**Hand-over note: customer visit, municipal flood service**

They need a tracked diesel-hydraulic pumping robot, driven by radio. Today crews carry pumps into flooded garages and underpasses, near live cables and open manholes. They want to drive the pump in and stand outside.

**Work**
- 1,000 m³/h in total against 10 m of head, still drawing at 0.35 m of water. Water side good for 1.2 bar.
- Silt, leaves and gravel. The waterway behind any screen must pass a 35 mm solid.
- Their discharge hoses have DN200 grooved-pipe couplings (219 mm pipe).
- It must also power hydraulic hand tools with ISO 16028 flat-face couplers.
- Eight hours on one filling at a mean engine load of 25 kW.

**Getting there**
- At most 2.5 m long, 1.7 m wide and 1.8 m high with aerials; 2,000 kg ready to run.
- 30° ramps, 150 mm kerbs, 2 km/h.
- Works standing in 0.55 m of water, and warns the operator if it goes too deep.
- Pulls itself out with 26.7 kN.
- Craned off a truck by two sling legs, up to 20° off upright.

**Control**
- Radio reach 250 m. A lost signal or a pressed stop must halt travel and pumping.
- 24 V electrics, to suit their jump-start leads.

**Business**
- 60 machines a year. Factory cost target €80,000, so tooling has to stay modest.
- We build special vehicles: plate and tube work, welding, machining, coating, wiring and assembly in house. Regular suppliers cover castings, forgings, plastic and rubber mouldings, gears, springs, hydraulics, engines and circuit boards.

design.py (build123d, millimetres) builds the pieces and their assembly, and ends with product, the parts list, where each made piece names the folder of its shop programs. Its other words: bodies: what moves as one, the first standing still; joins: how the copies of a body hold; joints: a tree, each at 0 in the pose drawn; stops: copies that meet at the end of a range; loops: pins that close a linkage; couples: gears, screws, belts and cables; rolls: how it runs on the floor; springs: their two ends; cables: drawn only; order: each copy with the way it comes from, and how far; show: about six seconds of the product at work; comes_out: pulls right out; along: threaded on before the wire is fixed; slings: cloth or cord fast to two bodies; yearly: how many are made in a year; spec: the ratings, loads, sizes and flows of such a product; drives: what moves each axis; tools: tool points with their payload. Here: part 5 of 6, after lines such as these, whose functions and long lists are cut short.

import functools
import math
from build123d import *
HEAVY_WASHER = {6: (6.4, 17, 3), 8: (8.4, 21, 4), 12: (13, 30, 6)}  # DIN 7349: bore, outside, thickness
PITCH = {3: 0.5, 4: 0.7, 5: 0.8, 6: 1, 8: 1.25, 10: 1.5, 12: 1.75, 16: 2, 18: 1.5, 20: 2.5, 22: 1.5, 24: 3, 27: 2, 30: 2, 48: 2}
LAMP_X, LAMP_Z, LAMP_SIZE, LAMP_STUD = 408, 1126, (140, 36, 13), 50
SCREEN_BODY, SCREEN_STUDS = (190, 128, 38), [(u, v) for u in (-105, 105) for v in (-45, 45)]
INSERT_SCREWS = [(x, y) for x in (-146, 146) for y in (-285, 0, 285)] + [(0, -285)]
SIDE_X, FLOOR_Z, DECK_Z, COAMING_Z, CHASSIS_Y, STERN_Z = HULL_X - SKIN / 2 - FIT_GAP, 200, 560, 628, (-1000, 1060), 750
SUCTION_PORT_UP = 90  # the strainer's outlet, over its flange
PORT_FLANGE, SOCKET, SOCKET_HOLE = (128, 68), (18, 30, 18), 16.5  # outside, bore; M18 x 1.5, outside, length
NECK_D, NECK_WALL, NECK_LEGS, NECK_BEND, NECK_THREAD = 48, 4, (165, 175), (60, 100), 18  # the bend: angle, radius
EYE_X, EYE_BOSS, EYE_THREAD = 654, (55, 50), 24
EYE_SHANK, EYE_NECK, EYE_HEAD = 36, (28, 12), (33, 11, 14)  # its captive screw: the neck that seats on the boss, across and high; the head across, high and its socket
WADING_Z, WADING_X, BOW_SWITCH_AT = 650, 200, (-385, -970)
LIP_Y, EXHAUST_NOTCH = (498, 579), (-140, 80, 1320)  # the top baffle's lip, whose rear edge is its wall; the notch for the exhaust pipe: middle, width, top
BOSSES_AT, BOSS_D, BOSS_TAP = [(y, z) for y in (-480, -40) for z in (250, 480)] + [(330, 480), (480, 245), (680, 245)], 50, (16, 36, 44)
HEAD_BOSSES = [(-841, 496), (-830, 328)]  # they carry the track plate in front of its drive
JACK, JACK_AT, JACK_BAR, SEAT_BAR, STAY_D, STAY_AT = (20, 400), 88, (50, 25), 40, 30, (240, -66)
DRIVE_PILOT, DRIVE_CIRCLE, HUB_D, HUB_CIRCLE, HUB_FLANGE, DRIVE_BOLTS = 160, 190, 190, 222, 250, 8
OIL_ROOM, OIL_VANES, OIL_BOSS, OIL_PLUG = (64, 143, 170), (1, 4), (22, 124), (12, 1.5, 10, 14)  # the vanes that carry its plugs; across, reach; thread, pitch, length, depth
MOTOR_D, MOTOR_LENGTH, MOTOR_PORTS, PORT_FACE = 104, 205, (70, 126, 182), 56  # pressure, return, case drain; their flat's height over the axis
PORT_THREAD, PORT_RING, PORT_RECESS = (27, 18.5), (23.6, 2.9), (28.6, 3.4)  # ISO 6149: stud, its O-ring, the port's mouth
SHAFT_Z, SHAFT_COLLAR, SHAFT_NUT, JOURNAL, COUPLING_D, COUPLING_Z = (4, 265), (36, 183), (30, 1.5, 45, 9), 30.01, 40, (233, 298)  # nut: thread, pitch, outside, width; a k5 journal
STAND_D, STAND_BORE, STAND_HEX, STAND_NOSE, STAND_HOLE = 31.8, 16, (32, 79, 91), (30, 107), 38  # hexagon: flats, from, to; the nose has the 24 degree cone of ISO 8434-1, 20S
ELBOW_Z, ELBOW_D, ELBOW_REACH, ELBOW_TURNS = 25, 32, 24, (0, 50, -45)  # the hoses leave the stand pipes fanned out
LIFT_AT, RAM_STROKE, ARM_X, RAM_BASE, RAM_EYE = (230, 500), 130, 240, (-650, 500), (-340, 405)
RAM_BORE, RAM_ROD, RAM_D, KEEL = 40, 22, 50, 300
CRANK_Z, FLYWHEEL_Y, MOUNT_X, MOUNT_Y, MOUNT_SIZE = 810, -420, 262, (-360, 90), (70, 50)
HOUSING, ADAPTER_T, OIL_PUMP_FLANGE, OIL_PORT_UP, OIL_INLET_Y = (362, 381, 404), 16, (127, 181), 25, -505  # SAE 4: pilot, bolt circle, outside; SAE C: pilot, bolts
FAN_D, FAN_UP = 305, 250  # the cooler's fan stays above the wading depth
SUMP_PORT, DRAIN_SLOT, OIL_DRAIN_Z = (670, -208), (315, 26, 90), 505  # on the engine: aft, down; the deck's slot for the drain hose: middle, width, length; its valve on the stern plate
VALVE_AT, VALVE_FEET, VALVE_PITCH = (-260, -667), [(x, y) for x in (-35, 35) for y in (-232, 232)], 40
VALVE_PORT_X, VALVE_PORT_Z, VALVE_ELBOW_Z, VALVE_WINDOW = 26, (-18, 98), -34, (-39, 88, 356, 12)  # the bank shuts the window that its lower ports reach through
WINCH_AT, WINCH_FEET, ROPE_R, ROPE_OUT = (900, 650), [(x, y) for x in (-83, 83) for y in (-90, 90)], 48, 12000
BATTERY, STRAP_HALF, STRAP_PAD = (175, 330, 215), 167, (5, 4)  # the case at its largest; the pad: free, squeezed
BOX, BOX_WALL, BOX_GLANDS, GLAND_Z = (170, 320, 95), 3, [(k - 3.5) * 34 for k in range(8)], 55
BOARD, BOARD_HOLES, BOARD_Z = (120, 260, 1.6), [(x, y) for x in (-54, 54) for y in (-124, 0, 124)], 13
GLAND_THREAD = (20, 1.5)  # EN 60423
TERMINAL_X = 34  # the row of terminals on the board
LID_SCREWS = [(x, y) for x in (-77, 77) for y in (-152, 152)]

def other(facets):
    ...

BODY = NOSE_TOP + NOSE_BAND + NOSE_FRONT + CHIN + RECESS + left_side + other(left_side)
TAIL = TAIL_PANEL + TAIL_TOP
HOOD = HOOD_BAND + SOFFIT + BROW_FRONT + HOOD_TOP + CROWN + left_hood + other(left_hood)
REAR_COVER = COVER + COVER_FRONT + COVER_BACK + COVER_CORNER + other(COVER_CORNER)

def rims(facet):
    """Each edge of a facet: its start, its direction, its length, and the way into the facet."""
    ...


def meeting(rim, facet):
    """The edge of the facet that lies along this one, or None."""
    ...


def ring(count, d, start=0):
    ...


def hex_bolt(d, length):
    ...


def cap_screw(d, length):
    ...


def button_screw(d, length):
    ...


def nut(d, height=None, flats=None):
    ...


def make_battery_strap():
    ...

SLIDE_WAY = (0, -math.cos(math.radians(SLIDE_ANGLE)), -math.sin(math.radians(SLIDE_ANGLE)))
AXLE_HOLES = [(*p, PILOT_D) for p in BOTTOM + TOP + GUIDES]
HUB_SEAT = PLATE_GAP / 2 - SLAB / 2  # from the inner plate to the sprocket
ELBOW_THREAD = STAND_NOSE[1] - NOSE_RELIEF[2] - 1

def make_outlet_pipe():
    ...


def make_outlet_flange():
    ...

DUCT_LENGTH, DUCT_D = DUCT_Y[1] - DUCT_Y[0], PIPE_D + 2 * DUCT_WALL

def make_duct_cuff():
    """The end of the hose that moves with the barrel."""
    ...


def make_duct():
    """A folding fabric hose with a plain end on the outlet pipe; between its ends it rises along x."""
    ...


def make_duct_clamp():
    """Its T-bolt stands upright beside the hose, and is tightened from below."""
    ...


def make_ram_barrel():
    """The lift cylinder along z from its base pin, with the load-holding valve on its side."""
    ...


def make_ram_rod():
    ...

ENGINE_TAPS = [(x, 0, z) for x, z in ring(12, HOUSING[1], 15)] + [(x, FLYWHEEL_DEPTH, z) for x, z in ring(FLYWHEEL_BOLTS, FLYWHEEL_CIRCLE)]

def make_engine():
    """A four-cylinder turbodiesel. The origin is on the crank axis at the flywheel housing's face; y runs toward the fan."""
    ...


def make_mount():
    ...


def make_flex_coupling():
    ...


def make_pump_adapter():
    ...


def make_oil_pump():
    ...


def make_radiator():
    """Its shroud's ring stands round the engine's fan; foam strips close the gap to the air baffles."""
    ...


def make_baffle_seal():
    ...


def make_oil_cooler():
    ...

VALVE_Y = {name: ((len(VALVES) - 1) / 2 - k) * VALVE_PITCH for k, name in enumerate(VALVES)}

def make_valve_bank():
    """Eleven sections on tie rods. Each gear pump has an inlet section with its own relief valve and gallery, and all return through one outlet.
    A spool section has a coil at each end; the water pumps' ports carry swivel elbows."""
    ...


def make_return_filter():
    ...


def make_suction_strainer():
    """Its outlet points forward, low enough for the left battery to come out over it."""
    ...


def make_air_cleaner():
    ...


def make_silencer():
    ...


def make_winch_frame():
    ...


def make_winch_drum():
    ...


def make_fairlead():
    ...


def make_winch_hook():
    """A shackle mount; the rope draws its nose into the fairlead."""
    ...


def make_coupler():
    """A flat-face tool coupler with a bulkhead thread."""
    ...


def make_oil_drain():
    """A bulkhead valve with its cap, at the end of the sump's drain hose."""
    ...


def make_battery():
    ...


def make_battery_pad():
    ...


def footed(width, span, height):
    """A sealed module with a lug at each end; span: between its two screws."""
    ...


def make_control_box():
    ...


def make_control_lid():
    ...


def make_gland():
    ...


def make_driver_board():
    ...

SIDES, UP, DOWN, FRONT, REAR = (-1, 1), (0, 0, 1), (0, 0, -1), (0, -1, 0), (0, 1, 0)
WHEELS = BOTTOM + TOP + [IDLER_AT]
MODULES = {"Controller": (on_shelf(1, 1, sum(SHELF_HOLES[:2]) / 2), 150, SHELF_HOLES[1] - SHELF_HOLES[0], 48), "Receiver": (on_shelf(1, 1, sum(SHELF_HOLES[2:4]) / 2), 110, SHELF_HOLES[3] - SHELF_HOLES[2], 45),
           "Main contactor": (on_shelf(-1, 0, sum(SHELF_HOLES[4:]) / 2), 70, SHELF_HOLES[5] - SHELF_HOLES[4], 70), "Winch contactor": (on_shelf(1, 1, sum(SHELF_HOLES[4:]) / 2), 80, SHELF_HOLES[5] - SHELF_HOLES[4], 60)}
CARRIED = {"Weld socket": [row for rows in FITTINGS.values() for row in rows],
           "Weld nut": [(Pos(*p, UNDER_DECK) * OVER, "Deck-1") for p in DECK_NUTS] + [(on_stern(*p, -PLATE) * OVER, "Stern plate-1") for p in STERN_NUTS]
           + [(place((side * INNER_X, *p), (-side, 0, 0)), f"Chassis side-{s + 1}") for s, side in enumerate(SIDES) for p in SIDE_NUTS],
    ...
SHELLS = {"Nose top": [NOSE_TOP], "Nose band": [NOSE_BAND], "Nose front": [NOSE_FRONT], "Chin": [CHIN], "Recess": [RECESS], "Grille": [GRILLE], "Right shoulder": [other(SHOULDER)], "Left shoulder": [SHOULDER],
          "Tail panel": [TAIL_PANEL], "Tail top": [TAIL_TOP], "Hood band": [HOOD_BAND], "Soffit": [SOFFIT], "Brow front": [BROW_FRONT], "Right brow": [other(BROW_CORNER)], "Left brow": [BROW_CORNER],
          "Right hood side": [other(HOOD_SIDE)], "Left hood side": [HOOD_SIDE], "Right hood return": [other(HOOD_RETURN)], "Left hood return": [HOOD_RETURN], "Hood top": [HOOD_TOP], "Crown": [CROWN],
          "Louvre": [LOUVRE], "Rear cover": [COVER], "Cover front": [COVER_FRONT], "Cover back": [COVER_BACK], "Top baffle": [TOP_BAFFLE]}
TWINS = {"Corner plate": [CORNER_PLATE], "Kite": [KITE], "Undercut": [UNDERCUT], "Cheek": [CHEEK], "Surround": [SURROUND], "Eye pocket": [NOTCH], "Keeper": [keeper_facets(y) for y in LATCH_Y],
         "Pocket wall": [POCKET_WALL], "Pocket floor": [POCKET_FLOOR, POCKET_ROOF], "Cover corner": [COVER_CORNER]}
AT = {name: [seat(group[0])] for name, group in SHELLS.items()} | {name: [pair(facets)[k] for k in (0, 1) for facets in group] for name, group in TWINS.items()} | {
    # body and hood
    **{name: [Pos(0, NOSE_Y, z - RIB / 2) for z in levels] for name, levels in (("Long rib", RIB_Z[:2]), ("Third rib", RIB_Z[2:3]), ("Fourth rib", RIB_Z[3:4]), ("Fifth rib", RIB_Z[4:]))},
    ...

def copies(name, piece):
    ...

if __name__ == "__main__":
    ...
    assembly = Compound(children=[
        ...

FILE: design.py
        *copies("Ram barrel", make_ram_barrel()),  # Ram barrel
        *copies("Ram rod", make_ram_rod()),  # Ram rod
        *copies("Duct cuff", make_duct_cuff()),  # Duct cuff
        *copies("Duct", make_duct()),  # Duct
        *copies("Duct clamp", make_duct_clamp()),  # Duct clamp
        *copies("Outlet pipe", make_outlet_pipe()),  # Outlet pipe
        *copies("Outlet flange", make_outlet_flange()),  # Outlet flange
        *copies("Outlet screw", button_screw(8, 25)),  # Outlet screw
        *copies("Engine", make_engine()),  # Engine
        *copies("Engine mount", make_mount()),  # Engine mount
        *copies("Lower mount bolt", hex_bolt(12, 20)),  # Lower mount bolt
        *copies("Upper mount bolt", hex_bolt(12, 25)),  # Upper mount bolt
        *copies("Flex coupling", make_flex_coupling()),  # Flex coupling
        *copies("Flywheel screw", cap_screw(10, 30)),  # Flywheel screw
        *copies("Pump adapter", make_pump_adapter()),  # Pump adapter
        *copies("Adapter bolt", hex_bolt(10, 35)),  # Adapter bolt
        *copies("Oil pump", make_oil_pump()),  # Oil pump
        *copies("Oil pump bolt", hex_bolt(16, 35)),  # Oil pump bolt
        *copies("Radiator", make_radiator()),  # Radiator
        *copies("Baffle seal", make_baffle_seal()),  # Baffle seal
        *copies("Oil drain", make_oil_drain()),  # Oil drain
        *copies("Oil drain nut", nut(22, 7, 30)),  # Oil drain nut
        *copies("Oil cooler", make_oil_cooler()),  # Oil cooler
        *copies("Valve bank", make_valve_bank()),  # Valve bank
        *copies("Return filter", make_return_filter()),  # Return filter
        *copies("Suction strainer", make_suction_strainer()),  # Suction strainer
        *copies("Radiator bolt", hex_bolt(8, 25)),  # Radiator bolt
        *copies("Radiator screw", cap_screw(6, 16)),  # Radiator screw
        *copies("Cooler bolt", hex_bolt(8, 25)),  # Cooler bolt
        *copies("Valve bolt", hex_bolt(8, 25)),  # Valve bolt
        *copies("Winch bolt", hex_bolt(10, 30)),  # Winch bolt
        *copies("Port bolt", hex_bolt(8, 20)),  # Port bolt
        *copies("Air cleaner", make_air_cleaner()),  # Air cleaner
        *copies("Silencer", make_silencer()),  # Silencer
        *copies("Canister screw", cap_screw(6, 16)),  # Canister screw
        *copies("Winch frame", make_winch_frame()),  # Winch frame
        *copies("Winch drum", make_winch_drum()),  # Winch drum
        *copies("Fairlead", make_fairlead()),  # Fairlead
        *copies("Fairlead screw", cap_screw(8, 40)),  # Fairlead screw
        *copies("Winch hook", make_winch_hook()),  # Winch hook
        *copies("Tool coupler", make_coupler()),  # Tool coupler
        *copies("Coupler nut", nut(27, 10, 36)),  # Coupler nut
        *copies("Battery", make_battery()),  # Battery
        *copies("Battery strap", make_battery_strap()),  # Battery strap
        *copies("Battery pad", make_battery_pad()),  # Battery pad
        *copies("Strap screw", cap_screw(6, 16)),  # Strap screw
        *copies("Controller", footed(*MODULES["Controller"][1:])),  # Controller
        *copies("Receiver", footed(*MODULES["Receiver"][1:])),  # Receiver
        *copies("Main contactor", footed(*MODULES["Main contactor"][1:])),  # Main contactor
        *copies("Winch contactor", footed(*MODULES["Winch contactor"][1:])),  # Winch contactor
        *copies("Module screw", cap_screw(6, 16)),  # Module screw
        *copies("Control box", make_control_box()),  # Control box
        *copies("Control lid", make_control_lid()),  # Control lid
        *copies("Lid screw", cap_screw(4, 14)),  # Lid screw
        *copies("Gland", make_gland()),  # Gland
        *copies("Driver board", make_driver_board()),  # Driver board
        *copies("Board screw", cap_screw(3, 8)),  # Board screw
    ])

# ================================================================ the product
STEEL, TURNING, STAINLESS = "mild steel S235", "free-cutting steel 11SMnPb30", "stainless steel 304"
YELLOW, BLACK, CHARCOAL, BOTTLE_GREEN, PUMP_GREY = "#e8b400 paint", "black paint", "#262628 paint", "#101c16 paint", "#aab0b8 paint"
DRIVE = "hydraulic track drive, 18 cm3 piston motor with counterbalance valve and drain port, planetary gearbox 37:1, spring brake"
MOTOR = "hydraulic piston motor 35 cm3, 210 bar, 3000 rpm, ISO 3019-2 size 100, with relief and anti-cavitation valves"
CYLINDER = f"hydraulic cylinder {RAM_BORE}/{RAM_ROD} x {RAM_STROKE} with load-holding valves on both ports"
VALVE_BANK = ("solenoid valve bank: 3 inlets with 200 bar reliefs and unloaders, 7 soft-shift spools of 120 L/min, outlet 250 L/min, 50:50 flow divider for the tracks, "
              "bypass flow regulators set to 20 L/min, adjustable to 40, and 140 bar port reliefs for the tools, 2 L/min regulator and 80 and 50 bar port reliefs for the ram, potted coils 24 V 1.1 A with moulded-on leads, IP68 for lasting immersion at 1 m")
SWIVEL_EYE = f"swivel eye bolt M{EYE_THREAD} x {EYE_SHANK}, EN 1677-1, forged alloy steel, captive 10.9 screw and key (as RUD VRS-F), working load 3200 kg each in any direction"
WINCH = "electric winch 6000 lb, motor 24 V 1500 W, planetary gearbox 200:1, load brake, IP68"
HOSE = f"folding discharge hose DN200 x {DUCT_LENGTH}, polyester fabric coated with NBR, 4 bar"
THRUST_BEARING, WHEEL_BEARING = "angular contact ball bearing 7206 B for pairing, greased, 30 x 62 x 16", "cylindrical roller bearing NJ 205 E, 25 x 52 x 15, C0 27 kN"
SEAL, SCREEN, LAMP = "mechanical seal EN 12756, 30 mm, silicon carbide", "touch screen 24 V 8 W, CAN, IP65", "LED headlamp 24 V 18 W"


def made(material, finish):
    return {"material": material, "finish": finish}


def skin(finish=YELLOW):
    return made("steel DC01", finish)


def frame():
    return made(STEEL, BLACK)


def bought(name, finish=None, grams=None, material=None, **more):
    return {k: v for k, v in dict(bought=name, finish=finish, grams=grams, material=material or grams and "steel", **more).items() if v}


def heavy_washer(d, finish="zinc steel"):
    bore, outside, thickness = HEAVY_WASHER[d]
    return bought(f"heavy washer DIN 7349 M{d}, {bore} x {outside} x {thickness}", finish, material="steel")


def stud(d, length, at=(0, 0), pitch=None):
    return {"male": True, "d": d, "pitch": pitch or PITCH[d], "from": [*at, 0], "to": [*at, -length]}


def socket(d, mouth, end, pitch=None):
    return {"male": False, "d": d, "pitch": pitch or PITCH[d], "from": list(mouth), "to": list(end)}


def names(name, which=slice(None)):
    """The names of a piece's copies: all, a slice of them, or those of a list of indices."""
    every = [f"{name}-{k + 1}" for k in range(len(AT[name]))]
    return every[which] if isinstance(which, slice) else [every[k] for k in which]


def half(name, side):
    """The indices of a piece's copies on the right (0) or the left (1)."""
    count = len(AT[name]) // 2
    return list(range(side * count, (side + 1) * count))


def of_side(side, *pieces):
    return [copy for name in pieces for copy in names(name, half(name, side))]


FITTING_THREAD, RIVET_THREAD = [stud(SOCKET[0], SOCKET[2] - 0.5)], [socket(6, (0, 0, -5), (0, 0, -14))]
ENGINE_THREADS = [socket(10, (x, y, z), (x, y + 24, z)) for x, y, z in ENGINE_TAPS]
BOX_THREADS = ([socket(4, (*p, BOX[2]), (*p, BOX[2] - 14)) for p in LID_SCREWS] + [socket(3, (*p, BOARD_Z), (*p, BOARD_Z - 9)) for p in BOARD_HOLES]
               + [socket(GLAND_THREAD[0], (BOX[0] / 2, y, GLAND_Z), (BOX[0] / 2 - BOX_WALL, y, GLAND_Z), GLAND_THREAD[1]) for y in BOX_GLANDS])

PIECES = {
    "Nose top": skin(),
    "Nose band": skin(),
    "Nose front": skin(),
    "Chin": skin(),
    "Recess": skin(),
    "Corner plate": skin(),
    "Kite": skin(),
    "Undercut": skin(),
    "Cheek": skin(),
    "Surround": skin(),
    "Grille": skin(),
    "Long rib": made(STEEL, YELLOW),
    "Third rib": made(STEEL, YELLOW),
    "Fourth rib": made(STEEL, YELLOW),
    "Fifth rib": made(STEEL, YELLOW),
    "Right shoulder": skin(),
    "Left shoulder": skin(),
    "Eye pocket": skin(),
    "Keeper": made(STEEL, YELLOW),
    "Tail panel": skin(),
    "Tail top": skin(),
    "Hood band": skin(),
    "Soffit": skin(),
    "Brow front": skin(),
    "Right brow": skin(),
    "Left brow": skin(),
    "Right hood side": skin(),
    "Left hood side": skin(),
    "Right hood return": skin(),
    "Left hood return": skin(),
    "Hood top": skin(),
    "Crown": skin(),
    "Pocket wall": skin(),
    "Pocket floor": skin(),
    "Insert frame": skin(),
    "Louvre": skin(),
    "Control plate": made(STEEL, "#3a3c38 paint"),
    "Rear cover": skin(CHARCOAL),
    "Cover front": skin(CHARCOAL),
    "Cover back": skin(CHARCOAL),
    "Cover corner": skin(CHARCOAL),
    "Top baffle": skin(CHARCOAL),
    "Body shim": made(STEEL, "zinc steel"),
    "Body washer": heavy_washer(6),
    "Body screw": bought("ISO7380 M6x25"),
    "Cover washer": heavy_washer(6),
    "Cover screw": bought("ISO7380 M6x25"),
    "Skirt washer": heavy_washer(8),
    "Skirt screw": bought("ISO7380 M8x30"),
    "Tail washer": heavy_washer(8),
    "Tail screw": bought("ISO7380 M8x25"),
    "Lifting eye": bought(SWIVEL_EYE, YELLOW, 620),
    "Eye screw": bought(SWIVEL_EYE, "zinc steel", 250, threads=[stud(EYE_THREAD, EYE_SHANK)]),
    "Insert screw": bought("ISO7380 M5x10"),
    "Panel screw": bought("ISO7380 M5x10", "stainless steel", material="stainless steel"),
    "Hood nut": bought("CLINCH M5"),
    "Dome aerial": bought("dome aerial for the telemetry link, M16 stud", "black plastic", 300, "ASA", threads=[stud(16, 16)]),
    "Dome nut": bought("ISO4035 M16"),
    "Whip aerial": bought("whip aerial 433 MHz, M12 base", "steel", 60, threads=[stud(12, 16)]),
    "Aerial cap": bought("blanking plug M12 for an aerial's seat", "black plastic", 10, "PA6", threads=[stud(12, 16)]),
    "Aerial nut": bought("ISO4035 M12"),
    "Screen": bought(SCREEN, "aluminium", 1000, "aluminium", threads=[stud(4, 11, p) for p in SCREEN_STUDS]),
    "Screen glass": bought(SCREEN, "#26282e plastic", 110, "glass"),
    "Screen nut": bought("ISO4032 M4"),
    "Stop button": bought("emergency stop button 22 mm, 2 NC, 24 V 6 A", "#d01c20 plastic", 70, "PA6", threads=[stud(22, 16)]),
    "Knob": bought("selector switch 22 mm, 24 V 6 A", "black plastic", 55, "PA6", threads=[stud(22, 16)]),
    "Switch nut": bought("ring nut M22x1.5 for panel switches", "black plastic", 4, "PA6", threads=[socket(22, (0, 0, 0), (0, 0, 6))]),
    "Lamp": bought(LAMP, BLACK, 150, "aluminium", threads=[stud(5, 12, (k * LAMP_STUD, 0)) for k in SIDES]),
    "Lamp lens": bought(LAMP, "white plastic", 20, "PC"),
    "Lamp nut": bought("ISO4032 M5"),
    "Latch": bought("recessed screw latch 62 x 30", BLACK, 45, "zinc"),
    "Latch screw": bought("ISO7380 M6x16", "blackened steel"),
    "Keeper nut": bought("blind rivet nut M6, thin head", "zinc steel", 4, threads=RIVET_THREAD),
    "Deck": frame(),
    "Chassis side": frame(),
    "Stern plate": frame(),
    "Bumper": frame(),
    "Fuel tank wall": frame(),
    "Oil tank wall": frame(),
    "Fuel tank skid": frame(),
    "Oil tank skid": frame(),
    "Bulkhead": frame(),
    "Tank end": frame(),
    "Tank baffle": made(STEEL, "steel"),  # bare, since it lies in the oil
    "Fuel baffle": made(STEEL, "steel"),  # bare, since it stands in the fuel
    "Hatch frame": frame(),
    "Hatch gasket": made("rubber NBR", "black rubber"),
    "Hatch lid": frame(),
    "Hatch screw": bought("ISO4017 M6x16"),
    "Filler neck": frame(),
    "Track boss": frame(),
    "Lift lug": frame(),
    "Ram lug": frame(),
    "Winch bed": frame(),
    "Doubler": frame(),
    "Gusset": frame(),
    "Port flange": frame(),
    "Post": frame(),
    "Cross tube": frame(),
    "Rail": frame(),
    "Lifting rib": frame(),
    "Eye boss": frame(),
    "Shelf": frame(),
    "Shelf bracket": frame(),
    "Air baffle": skin(BLACK),
    "Tie bar": frame(),
    "Tie bolt": bought("ISO4017 M12x30"),
    "Weld nut": bought("flanged weld nut ISO 21670 M8", BLACK, 12, threads=[socket(8, (0, 0, 0), (0, 0, 10))]),
    "Rivet nut": bought("blind rivet nut M6, thin head", "zinc steel", 4, threads=RIVET_THREAD),
    "Weld socket": bought("weld-on socket M18x1.5", BLACK, 64, threads=[socket(SOCKET[0], (0, 0, SOCKET[2]), (0, 0, 0))]),
    "Drain plug": bought("drain plug M18x1.5 with bonded seal", "zinc steel", 60, threads=FITTING_THREAD),
    "Sight glass": bought("level sight glass M18x1.5 with bonded seal", "brass", 45, "brass", threads=FITTING_THREAD),
    "Filler cap": bought("filler cap M48x2, sealed, with pressure and vacuum valves", "black plastic", 70, "PA6", threads=[socket(NECK_D, (0, 0, 0), (0, 0, NECK_THREAD))]),
    "Fuel pickup": bought("fuel suction and return tube M18x1.5", "brass", 190, "brass", threads=FITTING_THREAD),
    "Fuel level sender": bought("fuel level sender 24 V 0.1 W, M18x1.5", "stainless steel", 180, "stainless steel", threads=FITTING_THREAD),
    "Drain manifold": bought("swivel manifold M18x1.5 for four drain hoses, with bonded seal", "zinc steel", 190, threads=FITTING_THREAD),
    "Oil level switch": bought("oil level switch 24 V 0.5 A, M18x1.5", "brass", 120, "brass", threads=FITTING_THREAD),
    "Wading switch": bought("water level switch 24 V 0.5 A, M18x1.5", "stainless steel", 80, "stainless steel", threads=FITTING_THREAD),
    "Bow wading switch": bought("water level switch 24 V 0.5 A on a stem, M18x1.5", "stainless steel", 130, "stainless steel", threads=FITTING_THREAD),
    "Inner track plate": frame(),
    "Outer track plate": made(STEEL, BOTTLE_GREEN),
    "Track": bought("rubber track 230 x 72 x 63, steel cord and core bars", "black rubber", 58000, "rubber"),
    "Bottom roller": made("steel C45", "#b9814c paint") | {"folder": "roller"},
    "Top roller": made("steel C45", BLACK) | {"folder": "roller"},
    "Roller bearing inner": bought(WHEEL_BEARING, "steel", 40),
    "Roller bearing outer": bought(WHEEL_BEARING, "steel", 100),
    "Roller seal": bought("cassette seal 35 x 62 x 10 NBR, for mud and water", "black rubber", 45, "rubber NBR"),
    "Axle": made("steel C45", "zinc steel"),
    "Axle sleeve": made(TURNING, "zinc steel"),
    "Idler axle": made("steel C45", "zinc steel"),
    "Idler sleeve": made(TURNING, "zinc steel"),
    "Idler bolt": bought("ISO4017 M12x30", "blackened steel"),
    "Inner axle bolt": bought("ISO4017 M12x30", "blackened steel"),
    "Outer axle bolt": bought("ISO4017 M12x30", "blackened steel"),
    "Axle washer": heavy_washer(12, "blackened steel"),
    "Idler washer": heavy_washer(12, "blackened steel"),
    "Stay": made("steel C45", BLACK),
    "Seat bar": made("steel C45", BLACK),
    "Fork arm": made(STEEL, BOTTLE_GREEN),
    "Jack bar": made(STEEL, BOTTLE_GREEN),
    "Jack screw": bought(f"ROD M{JACK[0]}x{JACK[1]}", "zinc steel"),
    "Jack nut": bought("ISO4035 M20"),
    "Stop tube": frame(),
    "Spring cap": frame(),
    "Recoil spring": made("spring steel", BLACK),
    "Boss bolt": bought("ISO4017 M16x40", "blackened steel"),
    "Head bolt": bought("ISO4017 M16x35"),
    "Drive case": bought(DRIVE, BLACK, 19000, threads=[socket(12, (*p, 0), (*p, 22)) for p in ring(DRIVE_BOLTS, DRIVE_CIRCLE, 22.5)]),
    "Drive hub": bought(DRIVE, BOTTLE_GREEN, 18000, threads=[socket(12, (*p, HUB_SEAT), (*p, HUB_SEAT - 20)) for p in ring(DRIVE_BOLTS, HUB_CIRCLE)]),
    "Drive bolt": bought("ISO4017 M12x25", "blackened steel"),
    "Sprocket": made("wear steel 450 HB", BLACK),
    "Sprocket bolt": bought("ISO4017 M12x35", "blackened steel"),
    "Lashing ring": bought("swivel lashing ring M16, 2 t", "#34120f paint", 480, threads=[stud(16, 28)]),
    "Ring nut": bought("ISO4032 M16"),
    "Bowl": made("aluminium A356", PUMP_GREY),
    "Wear ring": made(STAINLESS, "stainless steel"),
    "Oil plug": bought("taper plug DIN 906 M12x1.5", "stainless steel", 7, "stainless steel", threads=[stud(OIL_PLUG[0], OIL_PLUG[2], pitch=OIL_PLUG[1])]),
    "Impeller": made(STAINLESS, "stainless steel"),
    "Pump shaft": made("stainless steel 420", "stainless steel"),
    "Seal seat": bought(SEAL, "dark grey plastic", 25, "silicon carbide"),
    "Seal head": bought(SEAL, "stainless steel", 110, "stainless steel"),
    "Lip seal": bought("shaft seal DIN 3760 AS 30 x 52 x 7 FKM", "black rubber", 15, "rubber FKM"),
    "Pump bearing inner": bought(THRUST_BEARING, "steel", 70),
    "Pump bearing outer": bought(THRUST_BEARING, "steel", 130),
    "Shaft nut": bought("self-locking bearing nut KMK 6, M30x1.5", "steel", 50, threads=[socket(SHAFT_NUT[0], (0, 0, 0), (0, 0, SHAFT_NUT[3]), SHAFT_NUT[1])]),
    "Impeller key": bought("parallel key DIN 6885 A 6x6x40", "stainless steel", 11, "stainless steel"),
    "Coupling key": bought("parallel key DIN 6885 A 8x7x25", "steel", 10),
    "Impeller washer": bought("ISO7089 M16", "stainless steel", material="stainless steel"),
    "Impeller nut": bought("ISO7040 M16", "stainless steel", material="stainless steel"),
    "Coupling": made("steel C45", "blackened steel"),
    "Bearing spacer": made("aluminium 6061-T6", "aluminium"),
    "Pump motor": bought(MOTOR, "dark grey paint", 10500, threads=[socket(PORT_THREAD[0], (0, PORT_FACE - PORT_RECESS[1], z), (0, PORT_FACE - PORT_THREAD[1] - 3, z)) for z in MOTOR_PORTS]),
    "Pump motor shaft": bought(MOTOR, "steel", 1150),
    "Gasket": made("rubber NBR", "black rubber"),
    "Motor O-ring": bought("O-ring 100 x 2 NBR", "black rubber", 1, "rubber NBR"),
    "Motor screw": bought("ISO4762 M10x35", "stainless steel", material="stainless steel"),
    "Barrel": made("aluminium A356", PUMP_GREY),
    "Stand pipe": made(STAINLESS, "stainless steel"),
    "Port O-ring": bought("O-ring 23.6 x 2.9 NBR 90, ISO 6149", "black rubber", 1, "rubber NBR"),
    "Port seal": made("rubber NBR", "black rubber"),
    "Port plate": made(STAINLESS, "stainless steel"),
    "Pad screw": bought("ISO4762 M6x16", "stainless steel", material="stainless steel"),
    "Elbow": bought("swivel elbow ISO 8434-1 20S with O-ring cone, 400 bar", "stainless steel", 300, "stainless steel", threads=[socket(STAND_NOSE[0], (0, 0, -ELBOW_THREAD), (0, 0, 0))]),
    "Pump screw": bought("ISO4762 M8x45", "stainless steel", material="stainless steel"),
    "Strainer ring": made(STAINLESS, "stainless steel"),
    "Strainer band": made(STAINLESS, "stainless steel"),

    "Strainer rim": made(STAINLESS, "stainless steel"),
    "Strainer face": made(STAINLESS, "stainless steel"),
    "Face screw": bought("ISO7380 M6x10", "stainless steel", material="stainless steel"),
    "Strainer screw": bought("ISO4762 M6x14", "stainless steel", material="stainless steel"),
    "Yoke": frame(),
    "Yoke rib": frame(),
    "Hinge arm": frame(),
    "Ram arm": frame(),
    "Bush": made("phosphor bronze", "bronze"),
    "Pin": made("stainless steel 420", "stainless steel"),
    "Pin clip": bought("DIN6799 12", "stainless steel", material="stainless steel"),
    "Ram barrel": bought(CYLINDER, BLACK, 2300),
    "Ram rod": bought(CYLINDER, "chrome", 1100),
    "Duct cuff": bought(HOSE, "black fabric", 200, "fabric"),
    "Duct": bought(HOSE, "black fabric", 1500, "fabric"),
    "Duct clamp": bought("T-bolt band clamp 220-232", "stainless steel", 260, "stainless steel"),
    "Outlet pipe": frame(),
    "Outlet flange": frame(),
    "Outlet screw": bought("ISO7380 M8x25", "zinc steel"),
    "Engine": bought("turbodiesel engine 81 kW, 4 cylinders, with sealed flywheel housing, starter, fan and 24 V 55 A alternator", "#3b4148 paint", 255000, "cast iron", threads=ENGINE_THREADS),
    "Engine mount": bought("rubber mount 70 x 50, M12", "black rubber", 420, "steel", threads=[socket(12, (0, 0, z), (0, 0, z + k * 20)) for z, k in ((0, 1), (MOUNT_SIZE[1], -1))]),
    "Lower mount bolt": bought("ISO4017 M12x20"),
    "Upper mount bolt": bought("ISO4017 M12x25"),
    "Flex coupling": bought("flexible flywheel coupling SAE 10, 400 N m", "#c8641e plastic", 3800),
    "Flywheel screw": bought("ISO4762 M10x30"),
    "Pump adapter": bought("pump mounting flange SAE 4 to SAE C", "aluminium", 5600, "aluminium", threads=[socket(16, (*p, ADAPTER_T), (*p, -5)) for p in ring(2, OIL_PUMP_FLANGE[1])]),
    "Adapter bolt": bought("ISO4017 M10x35"),
    "Oil pump": bought("triple gear pump 40 + 40 + 20 cm3, 210 bar, SAE C", BLACK, 30000, "cast iron"),
    "Oil pump bolt": bought("ISO4017 M16x35"),
    "Radiator": bought("radiator 60 kW with fan shroud and side seals", BLACK, 20000, "aluminium"),
    "Baffle seal": bought("self-adhesive silicone foam strip 15 x 10", "black foam", 25, "foam"),
    "Oil drain": bought("bulkhead oil drain valve M22x1.5 with cap, brass", "brass", 180, "brass", threads=[stud(22, 28)]),
    "Oil drain nut": bought("bulkhead nut M22x1.5, brass", "brass", 24, "brass", threads=[socket(22, (0, 0, 0), (0, 0, 7))]),
    "Oil cooler": bought("oil cooler 25 kW, 250 L/min, with brushless fan 24 V 200 W, IP68", BLACK, 15000, "aluminium"),
    "Valve bank": bought(VALVE_BANK, "#454a50 paint", 36000, "cast iron"),
    "Return filter": bought("tank-top return filter 250 L/min", BLACK, 2200, "aluminium"),
    "Suction strainer": bought("tank-top suction strainer 250 L/min with stand pipe", BLACK, 2600, "aluminium"),
    "Radiator bolt": bought("ISO4017 M8x25"),
    "Radiator screw": bought("ISO4762 M6x16"),
    "Cooler bolt": bought("ISO4017 M8x25"),
    "Valve bolt": bought("ISO4017 M8x25"),
    "Winch bolt": bought("ISO4017 M10x30"),
    "Port bolt": bought("ISO4017 M8x20"),
    "Air cleaner": bought("air cleaner 7 m3/min with bracket", "black plastic", 3200, "PP"),
    "Silencer": bought("exhaust silencer with bracket", "dark grey paint", 7000),
    "Canister screw": bought("ISO4762 M6x16"),
    "Winch frame": bought(WINCH, BLACK, 14500),
    "Winch drum": bought(WINCH, "zinc steel", 6000),
    "Fairlead": bought("hawse fairlead 205 x 60 for wire rope", BLACK, 1000, "cast iron"),
    "Fairlead screw": bought("ISO4762 M8x40"),
    "Winch hook": bought("winch shackle mount 6000 lb", "#b3201b paint", 230, "aluminium"),
    "Tool coupler": bought("flat-face coupler ISO 16028, bulkhead M27x2", "zinc steel", 310, threads=[stud(27, 32)]),
    "Coupler nut": bought("bulkhead nut M27x2", "zinc steel", 45, threads=[socket(27, (0, 0, 0), (0, 0, 10))]),
    "Battery": bought("lead-acid battery 12 V 100 Ah, maintenance-free, with post covers", "black plastic", 26000, "PP"),
    "Battery strap": made(STEEL, "zinc steel"),
    "Battery pad": bought("self-adhesive rubber strip 40 x 5", "black rubber", 70, "rubber EPDM"),
    "Strap screw": bought("ISO4762 M6x16"),
    "Controller": bought("mobile controller 24 V 5 W, CAN, with watchdog relay, IP67", "aluminium", 1100, "aluminium"),
    "Receiver": bought("radio receiver 24 V 2 W, CAN, 300 m, with two stop relays in series that open on the transmitter's stop or on loss of signal", "#d0701a plastic", 450, "PA6"),
    "Main contactor": bought("main contactor 24 V 250 A with 250 A, 70 A, 20 A and 15 A fuses and an earth stud", "black plastic", 650, "PA6"),
    "Winch contactor": bought("reversing contactor 24 V 250 A", "black plastic", 650, "PA6"),
    "Module screw": bought("ISO4762 M6x16"),
    "Control box": bought("die-cast enclosure 320 x 170 x 99, IP67", "light grey paint", 1500, "aluminium", threads=BOX_THREADS),
    "Control lid": bought("lid with seal for the die-cast enclosure", "light grey paint", 580, "aluminium"),
    "Lid screw": bought("ISO4762 M4x14"),
    "Gland": bought("cable gland M20 x 1.5", "black plastic", 12, "PA6", threads=[stud(GLAND_THREAD[0], 8, pitch=GLAND_THREAD[1])]),
    "Driver board": made("FR4", "green plastic"),
    "Board screw": bought("ISO4762 M3x8"),
}

# ---------------------------------------------------------------- hoses and cables
RIGHT, LEFT, BEND = (-1, 0, 0), (1, 0, 0), 3.5  # a cable's bend radius, in diameters
HOSES = {6: (12, 50), 10: (16, 65), 16: (25, 105), 19: (29, 125), 38: (52, 160), 63: (76, 230)}  # by bore: outside, least bend radius; SAE 100R17 for 210 bar, return and suction 100R4
FERRULE = 50
RUBBER, LOOM, RED, EARTH = "black rubber", "#1c1c1e plastic", "red plastic", "black plastic"


def port(name, point, way, k=0):
    """Where a hose or cable leaves a piece, from a point and a direction on the piece: its body, the point and the direction in the robot."""
    at = AT[name][k]
    start = (at * Pos(point)).position
    return {"Elbow": "cradle", "Ram barrel": "ram barrel", "Winch hook": "hook"}.get(name, "chassis"), start, (at * Pos(point) * Pos(way)).position - start


def valve(section, k=0):
    """A straight port of the valve bank: those of the ram and the tracks point down through the deck."""
    top = not section.endswith(("ram", "track"))
    return port("Valve bank", (k * VALVE_PORT_X, VALVE_Y[section], VALVE_PORT_Z[top]), UP if top else DOWN)


def valve_elbow(section, k, turn):
    """A water pump's port under the deck, turned so far from the rear toward the middle."""
    way = Vector(math.sin(math.radians(turn)), math.cos(math.radians(turn)), 0)
    return port("Valve bank", Vector(k * VALVE_PORT_X, VALVE_Y[section], VALVE_ELBOW_Z) + way * ELBOW_D / 2, way)


def oil_port(y, side):
    return port("Oil pump", (side * 62, OIL_PORT_UP, FLYWHEEL_Y - ADAPTER_T - y), (side, 0, 0))


def drive_port(s, k):
    """From the front: two work ports and the case drain."""
    return port("Drive case", (38 * (k - 1), 0, -165), DOWN, s)


def leak_port(k, way):
    return port("Drain manifold", (10 * way, 0, 28 + 28 * k), (way, 0, 0))


def elbow(k):
    return port("Elbow", (ELBOW_REACH, 0, ELBOW_Z), LEFT, k)


def gland(k):
    return port("Gland", (0, 0, 22), UP, k)


def pole(side, k):
    """k is -1 for the plus post and 1 for the minus post."""
    return port("Battery", (-64, k * 130, BATTERY[2] + 17), RIGHT, side)


def module(name, y=0, z=34):
    """A plug on a module's inboard face."""
    side = 1 if AT[name][0].position.X > 0 else -1
    return port(name, (-side * MODULES[name][1] / 2, y, z), (-side, 0, 0))


def route(d, finish, start, end, leads, *corners, radius=None):
    """A hose or cable that runs straight out of both ports for the two leads, and bends at the corners between. Its last bend rides on the end's body."""
    line = [start[1], start[1] + start[2] * leads[0], *map(Vector, corners), end[1] + end[2] * leads[1], end[1]]
    through, radius = [("chassis", start[1], start[2])], radius or BEND * d
    for k, (before, at, after) in enumerate(zip(line, line[1:], line[2:])):
        a, b, body = (at - before).normalized(), (after - at).normalized(), end[0] if k == len(line) - 3 else "chassis"
        half = math.radians(a.get_angle(b) / 2)
        if half > 0.005:
            reach, middle = radius * math.tan(half), at + (b - a).normalized() * (radius / math.cos(half) - radius)
            through += [(body, at - a * reach, a), *[(body, middle, (a + b).normalized())] * (half > 0.3), (body, at + b * reach, b)]
    through.append((end[0], end[1], -end[2]))
    return {"d": d, "finish": finish, "through": [[body, list(at), list(way)] for body, at, way in through]}


def hose(bore, *way):
    """A hydraulic hose; it bends at the least radius for its bore."""
    return route(HOSES[bore][0], RUBBER, *way, radius=HOSES[bore][1])


def moving_hose(bore, start, end, *bows):
    """A hose to the cradle or the ram: between its ferrules it hangs free, with its slack in the bows."""
    line = [start[1] + start[2] * FERRULE, *map(Vector, bows), end[1] + end[2] * FERRULE]
    through = [start, ("chassis", line[0], start[2]), *[("chassis", at, (after - before).normalized()) for before, at, after in zip(line, line[1:], line[2:])],
               (end[0], line[-1], -end[2]), (end[0], end[1], -end[2])]
    return {"d": HOSES[bore][0], "finish": RUBBER, "through": [[body, list(at), list(way)] for body, at, way in through]}


def inside_box(k):
    """The end of a cable, from its gland's mouth down to its terminal on the driver board."""
    y, radius = BOX_GLANDS[k], GLAND_Z - BOARD_Z - BOARD[2] - 2
    ends = (((TERMINAL_X, y, BOARD_Z + BOARD[2]), UP), ((TERMINAL_X, y, GLAND_Z - radius), UP), ((TERMINAL_X + radius, y, GLAND_Z), LEFT))
    return [[body, list(at), list(way)] for body, at, way in (port("Control box", *end) for end in ends)]


def from_board(k, d, end, leads, *corners):
    cable = route(d, LOOM, gland(k), end, leads, *corners)
    return cable | {"through": inside_box(k) + cable["through"]}


CABLES = [
    # oil: tank, gear pumps, valve bank, cooler, filter
    hose(63, port("Suction strainer", (0, -39, SUCTION_PORT_UP), FRONT), oil_port(OIL_INLET_Y, 1), (120, 220)),
    *[hose(bore, oil_port(VALVE_AT[1] + VALVE_Y[name], -1), valve(name), (-VALVE_AT[0] - 62, 20)) for bore, name in ((19, "right inlet"), (19, "left inlet"), (16, "travel inlet"))],
    hose(38, valve("outlet", -1), port("Oil cooler", (-245, 38, 380), REAR), (180, 75)),
    hose(38, port("Oil cooler", (245, 38, 380), REAR), port("Return filter", (0, 0, 90), UP), (100, 200)),
    # water pumps: pressure and return
    moving_hose(19, valve_elbow("right pump", 1, 0), elbow(0), (-230, -260, 460)),
    moving_hose(19, valve_elbow("right pump", -1, 0), elbow(1), (-266, -330, 500)),  # it keeps inboard of the fuel tank
    moving_hose(19, valve_elbow("left pump", -1, 45), elbow(3), (-30, -450, 530)),
    moving_hose(19, valve_elbow("left pump", 1, 60), elbow(4), (-10, -500, 520), (215, -305, 475)),
    # lift ram and track drives
    moving_hose(6, valve("ram", 1), port("Ram barrel", (-55, 0, 90), RIGHT), (-230, -680, 395)),
    moving_hose(6, valve("ram", -1), port("Ram barrel", (-55, 0, 122), RIGHT), (-205, -730, 390), (-205, -585, 405)),
    hose(10, valve("right track", 1), drive_port(0, 0), (85, 90), (-240, -820, 425)),
    hose(10, valve("right track", -1), drive_port(0, 1), (75, 90), (-180, -860, 345)),
    hose(10, valve("left track", 1), drive_port(1, 0), (115, 55)),
    hose(10, valve("left track", -1), drive_port(1, 1), (175, 60)),
    # case drains
    moving_hose(10, leak_port(0, 1), elbow(5), (120, -145, 500)),
    moving_hose(10, leak_port(1, 1), elbow(2), (-45, -75, 500)),
    hose(10, leak_port(0, -1), drive_port(1, 2), (75, 120)),
    hose(10, leak_port(1, -1), drive_port(0, 2), (105, 240)),
    # tool outlets
    hose(19, valve("right tool", -1), port("Tool coupler", (0, 0, -32), DOWN, 0), (120, 65), (-365, -475, 865), (-365, 460, 715)),
    hose(19, valve("right tool", 1), port("Tool coupler", (0, 0, -32), DOWN, 1), (135, 115), (-240, -405, 895), (-340, 560, 735)),
    hose(19, valve("left tool", -1), port("Tool coupler", (0, 0, -32), DOWN, 2), (160, 75), (225, -395, 1025), (360, 605, 735)),
    hose(19, valve("left tool", 1), port("Tool coupler", (0, 0, -32), DOWN, 3), (140, 355), (-70, -625, 910), (245, -415, 995)),
    # engine: intake, charge pipe, exhaust, coolant, fuel, the sump's drain, which falls through the deck and then runs level to the stern; the winch rope
    route(60, RUBBER, port("Air cleaner", (-150, 95, 112), REAR), port("Engine", (-215, 230, 290), FRONT), (70, 70)),
    route(45, "aluminium", port("Engine", (-215, 260, 357), UP), port("Engine", (155, 260, 400), UP), (205, 162)),
    route(55, "stainless steel", port("Engine", (-215, 440, 290), REAR), port("Silencer", (EXHAUST_NOTCH[0], 40, 188), (0, -0.5, 0.866)), (50, 255), (-230, 165, 1150)),  # strip-wound hose, 50 bore: it follows the engine on its mounts
    route(36, RUBBER, port("Engine", (50, 670, 410), REAR), port("Radiator", (50, -35, 660), FRONT), (30, 30)),
    route(36, RUBBER, port("Engine", (-130, 520, -30), RIGHT), port("Radiator", (-200, -35, 60), FRONT), (175, 40)),
    route(10, RUBBER, port("Fuel pickup", (0, 0, 30), UP), port("Engine", (207, 170, 150), LEFT), (35, 35), (-75, 275, 660), (135, 265, 675), (260, 30, 875)),
    route(8, RUBBER, port("Fuel pickup", (10, 0, 18), LEFT), port("Engine", (225, 400, 60), LEFT), (10, 45), (-95, 270, 600), (120, 265, 650)),
    hose(10, port("Engine", (0, *SUMP_PORT), REAR), port("Oil drain", (0, 0, -28), DOWN), (35, 675)),
    route(8, "steel", port("Winch drum", (0, ROPE_R + 4, 0), LEFT), port("Winch hook", (0, 0, -10), DOWN), (20, 40)),
    # batteries and heavy leads
    route(12, RED, pole(0, 1), pole(1, -1), (5, 10), (175, -455, 925)),  # series link
    route(12, RED, pole(0, -1), port("Main contactor", (-20, 0, 70), UP), (110, 15), (-505, -105, 860)),
    route(12, EARTH, pole(1, 1), port("Engine", (130, 260, 200), LEFT), (10, 10)),
    route(12, RED, module("Main contactor", 0, 62), port("Engine", (-216, 240, 85), RIGHT), (15, 30)),  # starter
    route(8, RED, port("Engine", (250, 620, 140), LEFT), port("Main contactor", (20, 8, 70), UP), (35, 50), (210, -295, 1085), (-60, -365, 1035), (-290, -250, 930)),  # alternator
    route(12, RED, module("Main contactor", 8, 40), module("Winch contactor", -8, 48), (65, 65), (-145, 235, 665), (335, 420, 720)),
    route(12, EARTH, port("Engine", (130, 540, 190), LEFT), port("Winch contactor", (0, 0, 60), UP), (200, 90), (440, 300, 950)),
    route(10, RED, port("Winch contactor", (-25, 0, 60), UP), port("Winch frame", (-200, 0, 142), UP), (85, 25), (365, 530, 780), (370, 605, 825), (-95, 885, 785)),
    route(10, EARTH, port("Winch contactor", (25, 0, 60), UP), port("Winch frame", (-230, 0, 142), UP), (25, 35), (470, 440, 865), (250, 665, 775), (35, 785, 760), (-135, 855, 755)),
    route(8, LOOM, module("Main contactor", -10, 34), port("Oil cooler", (-55, 100, FAN_UP), RIGHT), (70, 100), (-360, -800, 760)),  # fan
    route(8, EARTH, port("Main contactor", (20, -10, 70), UP), port("Engine", (-130, 400, 70), RIGHT), (30, 10), (-305, -55, 860)),  # 0 V for the board and the fan
    # looms from the driver board
    from_board(0, 10, port("Main contactor", (-20, 14, 70), UP), (160, 35), (-520, -5, 860)),
    from_board(1, 10, port("Valve bank", (-118, VALVE_Y["right pump"], 45), RIGHT), (10, 35), (-310, 150, 805), (-440, -305, 670)),
    from_board(2, 8, port("Engine", (-130, 600, 100), RIGHT), (25, 10)),
    from_board(3, 10, module("Controller", 70), (10, 55), (-80, 285, 640), (155, 280, 695)),
    from_board(4, 6, module("Receiver", 0), (10, 40), (-100, 345, 600), (140, 325, 650)),  # the radio's stop contact
    from_board(5, 6, port("Stop button", (0, 0, -45), DOWN), (35, 40)),
    from_board(6, 6, port("Lamp", (0, 0, 0), DOWN), (45, 30), (-370, 35, 885), (-375, -245, 970)),  # both lamp leads pass low, clear of the turbocharger
    from_board(7, 6, port("Lamp", (0, 0, 0), DOWN, 1), (30, 30), (-345, 95, 895), (-370, -220, 925), (-155, -420, 990), (150, -565, 1065)),
    # panel, CAN, aerials and sensors
    route(5, LOOM, port("Stop button", (10, 0, -36), LEFT), port("Knob", (10, 0, -36), LEFT, 1), (75, 35)),  # power knob
    route(5, LOOM, port("Screen", (95, -20, -25), LEFT), port("Knob", (-10, 0, -36), RIGHT), (15, 15)),  # mode knob
    route(6, LOOM, module("Controller", 50), port("Screen", (0, 0, -38), DOWN), (60, 15), (315, 215, 745), (60, 300, 650), (-80, 305, 695), (-300, 255, 895), (-505, 180, 1100)),  # under the crank pulley, clear of the exhaust
    route(6, LOOM, module("Controller", 30), module("Receiver", -20), (15, 35), (390, 195, 755)),
    route(5, LOOM, module("Controller", 10), module("Winch contactor", 10, 30), (20, 20), (405, 215, 810)),
    route(6, LOOM, module("Controller", -10), port("Engine", (130, 500, 60), LEFT), (10, 10)),  # CAN
    route(5, LOOM, module("Controller", -30), port("Oil level switch", (0, 0, 30), UP), (30, 40)),
    route(5, LOOM, module("Controller", -50), port("Wading switch", (0, 0, 30), UP), (45, 40), (385, 620, 740), (250, 980, 740)),
    route(5, LOOM, port("Controller", (-60, -40, 48), UP), port("Bow wading switch", (0, 0, WADING_Z + 20 - DECK_Z - SOCKET[2]), UP), (30, 25), (370, -20, 755), (280, -105, 700), (205, -345, 570)),
    route(5, LOOM, port("Controller", (-60, 40, 48), UP), port("Fuel level sender", (0, 0, 30), UP), (30, 80), (95, 320, 680)),
    route(5, LOOM, module("Controller", -70), port("Dome aerial", (0, 0, -16), DOWN), (20, 15), (275, -260, 1065)),
    route(5, LOOM, module("Receiver", 20), port("Whip aerial", (0, 0, -16), DOWN), (80, 60), (360, 330, 1250)),
    route(5, LOOM, port("Controller", (-60, 0, 48), UP), port("Oil cooler", (55, 100, FAN_UP), LEFT), (20, 15), (185, -515, 765)),  # fan on and off
]


# ---------------------------------------------------------------- joins
def seam(a, b):
    return any(k is not None and min(rim[2], rims(tuple(b))[k][2]) > 80 for rim in rims(tuple(a)) for k in [meeting(rim, b)])


def seams():
    """Plates of a shell that share an edge are stitch welded there and ground flush; seams under 80 long are welded too, but not listed"""
    plates = {f"{name}-1": group[0] for name, group in SHELLS.items()}
    plates |= {f"{name}-{k + 1}": facets for name, group in TWINS.items() for k, facets in enumerate([other(facets) for facets in group] + group)}
    found = []
    for shell in (BODY, TAIL, HOOD, REAR_COVER):
        members = [name for name, facets in plates.items() if facets[0] in shell]
        for k, a in enumerate(members):
            found += [(a, b) for b in members[:k] if any(seam(own, facet) for own in plates[a] for facet in plates[b])]
    return found


def carried(*pieces):
    return [(copy, host) for name in pieces for copy, (_, host) in zip(names(name), CARRIED[name])]


SIDE_BOSSES, PLATE_BOSSES = ([names("Track boss", slice(first + s * len(at), first + (s + 1) * len(at))) for s in (0, 1)] for first, at in ((0, BOSSES_AT), (2 * len(BOSSES_AT), HEAD_BOSSES)))
RIBS = [copy for name in ("Long rib", "Third rib", "Fourth rib", "Fifth rib") for copy in names(name)]
WELDS = seams() + [(copy, "Grille-1") for copy in RIBS + ["Nose band-1", "Nose front-1", *names("Surround")]] + [("Hood band-1", copy) for copy in ["Soffit-1", *names("Pocket floor")]]
WELDS += [("Louvre-1", "Insert frame-1"), ("Stern plate-1", "Deck-1"), ("Bumper-1", "Stern plate-1"), ("Ram arm-1", "Yoke-1")] + [(copy, "Yoke-1") for copy in ["Yoke rib-1", *names("Hinge arm")]]
WELDS += [(copy, "Deck-1") for name in ("Chassis side", "Bulkhead", "Fuel tank wall", "Oil tank wall", "Tank end", "Filler neck", "Lift lug", "Ram lug", "Post", "Lifting rib", "Port flange", "Winch bed",
                                          "Doubler", "Gusset", "Hatch frame") for copy in names(name)]
WELDS += carried("Weld nut", "Weld socket") + [("Winch bed-1", "Stern plate-1"), ("Top baffle-1", "Rear cover-1")] + list(zip(names("Shelf bracket") * 2, names("Post") + names("Shelf")))
WELDS += [(copy, "Doubler-1") for copy in ["Stern plate-1", *names("Gusset")]] + [("Tank baffle-1", copy) for copy in ("Chassis side-2", "Bulkhead-1")]
WELDS += [("Fuel baffle-1", copy) for copy in ("Chassis side-1", "Fuel tank wall-1")]
WELDS += list(zip(names("Air baffle") * 2, names("Post", (1, 3)) + ["Cross tube-2"] * 2))
PRESSED = [(copy, "Crown-1" if k < len(INSERT_SCREWS) else "Right hood side-1") for k, copy in enumerate(names("Hood nut"))] + list(zip(names("Bush"), names("Hinge arm") + names("Ram arm")))
CLAMPED = []
for s, (hand, tank, end) in enumerate((("Right", "Fuel tank", "Tank end-1"), ("Left", "Oil tank", "Bulkhead-1"))):
    n, wall, floor = s + 1, f"{tank} wall-1", f"{tank} skid-1"
    WELDS += [(f"Surround-{n}", f"Corner plate-{n}")] + [(copy, f"{hand} shoulder-1") for copy in of_side(s, "Eye pocket", "Keeper")]
    WELDS += [(copy, f"Chassis side-{n}") for copy in [*dict.fromkeys([end, "Bulkhead-1"]), floor, "Stern plate-1", *of_side(s, "Lifting rib"), *SIDE_BOSSES[s]]]
    WELDS += [(wall, floor)] + [(copy, plate_end) for copy in (wall, floor) for plate_end in (end, "Stern plate-1")]  # every seam of a tank is a seal weld
    WELDS += [(copy, f"Inner track plate-{n}") for copy in PLATE_BOSSES[s]]
    WELDS += [(copy, f"Lifting rib-{n}") for copy in of_side(s, "Eye boss", "Shelf", "Rail")] + [*zip(of_side(s, "Shelf"), of_side(s, "Post")), *zip(names("Cross tube"), of_side(s, "Post"))]
    WELDS += [(copy, f"Rail-{n}") for copy in names("Cross tube")] + [(copy, f"Jack bar-{n}") for copy in of_side(s, "Fork arm")] + [(f"Stop tube-{n}", f"Spring cap-{2 * n}")]
    WELDS += [(copy, f"Strainer band-{n}") for copy in of_side(s, "Strainer ring", "Strainer rim")] + [(f"Outlet flange-{n}", f"Outlet pipe-{n}")]
    PRESSED += [(copy, f"Bowl-{n}") for copy in of_side(s, "Pump bearing outer", "Seal seat", "Lip seal", "Wear ring")] + [(copy, f"Pump shaft-{n}") for copy in of_side(s, "Pump bearing inner", "Seal head")]
    PRESSED += [(f"Duct cuff-{n}", f"Barrel-{n}"), (f"Duct-{n}", f"Outlet pipe-{n}")]  # the hose is pushed over the bead, and the band draws it into the seat behind
    CLAMPED += list(zip(of_side(s, "Duct clamp"), of_side(s, "Duct cuff", "Duct")))
AXLES = [copy for s in (0, 1) for copy in of_side(s, "Axle", "Idler axle")]
SLEEVES = [copy for s in (0, 1) for copy in of_side(s, "Axle sleeve", "Idler sleeve")]
ROLLER_COPIES = [copy for s in (0, 1) for copy in of_side(s, "Bottom roller", "Top roller")]
for k, wheel in enumerate(ROLLER_COPIES):
    PRESSED += [(copy, wheel) for name in ("Roller bearing outer", "Roller seal") for copy in names(name, (2 * k, 2 * k + 1))]


# ---------------------------------------------------------------- order of assembly
def put(what, way=None, travel=100):
    what = [what] if isinstance(what, str) else what
    return [{"put": what} | ({"from": list(way), "travel": travel} if way else {})]


def fit(name, which=slice(None), travel=50, way=1):
    """Copies that come down their own z axis, those of one direction in one step."""
    steps = {}
    for copy in names(name, which):
        axis = Plane(AT[name][int(copy.rpartition("-")[2]) - 1]).z_dir * way
        steps.setdefault(tuple(round(v, 5) + 0 for v in axis), []).append(copy)
    return [step for axis, group in steps.items() for step in put(group, axis, travel)]


def each_side(name, way, travel=100):
    """The right and the left copies, each from its own side; way is given for the left."""
    return [step for s in (0, 1) for step in put(of_side(s, name), (SIDES[s] * way[0], *way[1:]), travel)]


def handed(name, way, travel=100):
    return [step for s, hand in zip(SIDES, ("Right", "Left")) for step in put(f"{hand} {name}-1", (s * way[0], *way[1:]), travel)]


def group(name, *steps):
    return [{"group": name, "steps": [step for some in steps for step in some]}]


def bearing(kind, k, way):
    return put([f"{kind} bearing inner-{k + 1}", f"{kind} bearing outer-{k + 1}"], way, 120)


def roller_steps(k, out, inward):
    both_ends = lambda pair, travel: put(pair[2 * k], inward, travel) + put(pair[2 * k + 1], out, travel)
    return group(f"roller {k + 1}", put(ROLLER_COPIES[k]), bearing("Roller", 2 * k, inward), put(AXLES[k], out, 180), bearing("Roller", 2 * k + 1, out), both_ends(SLEEVES, 40), both_ends(names("Roller seal"), 40))


def fork_steps(s, out, inward):
    """The spring lies in the fork at its free length while the screw is run up through it; the jam nuts then draw it to its fitted length."""
    n, arms, caps, nuts = s + 1, of_side(s, "Fork arm"), of_side(s, "Spring cap"), of_side(s, "Jack nut")
    up, across = [-v for v in SLIDE_WAY], (0, -SLIDE_WAY[2], SLIDE_WAY[1])
    cage = group(f"spring {n}", put(caps[1]), put(f"Stop tube-{n}", up), put(f"Recoil spring-{n}", up, 200), put(caps[0], up))
    return cage + group(f"fork {n}", put(f"Jack bar-{n}"), put(arms[0], inward), put(arms[1], out), put(f"Seat bar-{n}", out, 180), put(f"Stay-{n}", out, 180),
                        put(f"@spring {n}", across, 150), *[put(copy, across, 150) for copy in nuts[2:]], put(f"Jack screw-{n}", SLIDE_WAY, JACK[1] + 30), put(nuts[1], up), put(nuts[0], up),
                        put(f"@roller {n * len(WHEELS)}", up, 200), fit("Idler washer", half("Idler washer", s)), fit("Idler bolt", half("Idler bolt", s)))


def track_steps(s):
    n, out, inward, wheels = s + 1, (SIDES[s], 0, 0), (-SIDES[s], 0, 0), range(s * len(WHEELS), (s + 1) * len(WHEELS))
    washers = half("Axle washer", s)
    steps = [step for k in wheels for step in roller_steps(k, out, inward)] + fork_steps(s, out, inward)
    steps += group(f"track frame {n}", put(f"Inner track plate-{n}"), put(PLATE_BOSSES[s], inward), put([f"Drive case-{n}", f"Drive hub-{n}"], out, 200), fit("Drive bolt", half("Drive bolt", s)),
                   put([f"@fork {n}", *[f"@roller {k + 1}" for k in wheels[:-1]]], out), fit("Axle washer", washers[:len(AXLE_HOLES)]), fit("Inner axle bolt", half("Inner axle bolt", s)),
                   put(f"Sprocket-{n}", out, 150), fit("Sprocket bolt", half("Sprocket bolt", s)))
    steps += group(f"outer plate {n}", put(f"Outer track plate-{n}"), fit("Lashing ring", half("Lashing ring", s)), fit("Ring nut", half("Ring nut", s)))
    track = [{"put": [f"Track-{n}"], "in_place": "wound"}]  # the endless track is prised on from the side with the fork let right out, and then tightened
    return (steps + put(f"@track frame {n}", out, 250) + fit("Boss bolt", half("Boss bolt", s)) + fit("Head bolt", half("Head bolt", s)) + track
            + put(f"@outer plate {n}", out) + fit("Axle washer", washers[len(AXLE_HOLES):]) + fit("Outer axle bolt", half("Outer axle bolt", s)))


def pump_steps(s):
    n = s + 1
    return (group(f"rotor {n}", put(f"Pump shaft-{n}"), bearing("Pump", 2 * s, REAR), bearing("Pump", 2 * s + 1, REAR), fit("Shaft nut", [s]), fit("Coupling key", [s]), put(f"Coupling-{n}", REAR))
            + group(f"strainer {n}", put(f"Strainer band-{n}"), put(f"Strainer ring-{n}", REAR), put(f"Strainer rim-{n}", FRONT))
            + group(f"pump {n}", put(f"Bowl-{n}"), put(f"Wear ring-{n}", FRONT, 120), put(f"Lip seal-{n}", REAR, 150), put(f"@rotor {n}", REAR, 320), put(f"Bearing spacer-{n}", REAR),
                    put(f"Seal seat-{n}", FRONT, 150), put(f"Seal head-{n}", FRONT, 150), [{"put": [f"Impeller key-{n}"], "path": [[-10, 0, 0], [0, -120, 0]]}], put(f"Impeller-{n}", FRONT, 120),
                    fit("Impeller washer", [s]), fit("Impeller nut", [s]), fit("Oil plug", half("Oil plug", s)), put(f"Motor O-ring-{n}", REAR), put([f"Pump motor-{n}", f"Pump motor shaft-{n}"], REAR),
                    fit("Motor screw", half("Motor screw", s), 240), put(f"Gasket-{n}", REAR, 240), put(f"Barrel-{n}", REAR, 250))
            + [step for k in half("Stand pipe", s) for step in group(f"stand pipe {k + 1}", put(f"Stand pipe-{k + 1}"), put(f"Port O-ring-{k + 1}", DOWN, 30))]
            + group(f"duct {n}", put([f"Duct cuff-{n}", f"Duct-{n}"]), put(f"Duct clamp-{2 * n - 1}", FRONT, 70), put(f"Duct clamp-{2 * n}", REAR, 70))
            + group(f"outlet {n}", put(f"Outlet pipe-{n}"), put(f"Outlet flange-{n}", REAR)))


def pins(*which):
    ways = [*[[[k * ARM_X, 0, 0], [0, 52, 0], [0, 0, -400]] for k in (1, -1)], [[-60, 0, 0], [0, 0, -400]], [[-60, 0, 0], [0, 0, 100]]]
    return [{"put": [f"Pin-{k + 1}"], "path": ways[k]} for k in which] + [step for k in which for step in put(f"Pin clip-{k + 1}", REAR, 40)]


def shims(first, last):
    """The shims on the rails are pushed in from inboard."""
    return [{"put": names("Body shim", slice(first + s, last, 2)), "path": [[-side * 90, 0, 0], [0, 0, 400]]} for s, side in enumerate(SIDES)]


def off_shelf(what, side, inward, back=0):
    """A unit leaves its shelf inward and up, so that it can be changed with only the covers off."""
    return {"put": [what], "path": [[0, 0, 30], *[[0, back, 0]] * bool(back), [-side * inward, 0, 0], [0, 0, 350]]}


ORDER = [
    # the chassis is welded first, with its tanks and frame; every screw that follows goes in with medium threadlocker
    *put("Deck-1"), *each_side("Chassis side", (1, 0, 0)), *put("Stern plate-1", REAR), *put("Bumper-1", REAR), *put("Doubler-1", UP, 200), *put(names("Gusset"), UP, 200), *fit("Weld nut", travel=20),
    *put(["Bulkhead-1", "Tank end-1", "Fuel baffle-1"], DOWN, 400), *put("Tank baffle-1", DOWN, 200), *put(["Fuel tank wall-1", "Oil tank wall-1"], DOWN, 400), *put(["Fuel tank skid-1", "Oil tank skid-1"], DOWN),
    # the tanks' seams are closed before anything stands in front of them; the lugs come after all other welds under the deck
    {"put": ["Winch bed-1"], "path": [[0, -20, 0], [0, 0, -400]]}, *fit("Track boss", slice(2 * len(BOSSES_AT))), *fit("Weld socket", travel=25), *put(names("Lift lug") + names("Ram lug"), DOWN, 400),
    *put(names("Filler neck") + names("Port flange") + names("Hatch frame") + names("Post") + names("Lifting rib"), UP), *put(names("Eye boss"), UP), *put(names("Shelf bracket"), UP),
    *each_side("Shelf", (1, 0, 0), 320), *put(names("Cross tube"), UP), *each_side("Rail", (1, 0, 0), 200), *fit("Rivet nut", travel=20),
    *[{"put": [copy], "path": [[0, 10, 0], [-side * 180, 0, 0], [0, 0, 700]]} for side, copy in zip(SIDES, names("Air baffle"))],
    *fit("Drain plug", travel=25), *fit("Sight glass"), *fit("Fuel pickup", travel=380), *fit("Fuel level sender", travel=380), *fit("Oil level switch", travel=150), *fit("Drain manifold"),
    *fit("Wading switch"), *fit("Engine mount"), *fit("Lower mount bolt"),
    *fit("Return filter", travel=260), *fit("Suction strainer", travel=370), *fit("Port bolt"), *fit("Hatch gasket"), *fit("Hatch lid"), *fit("Hatch screw"),
    *track_steps(0), *track_steps(1),
    *pump_steps(0), *pump_steps(1),
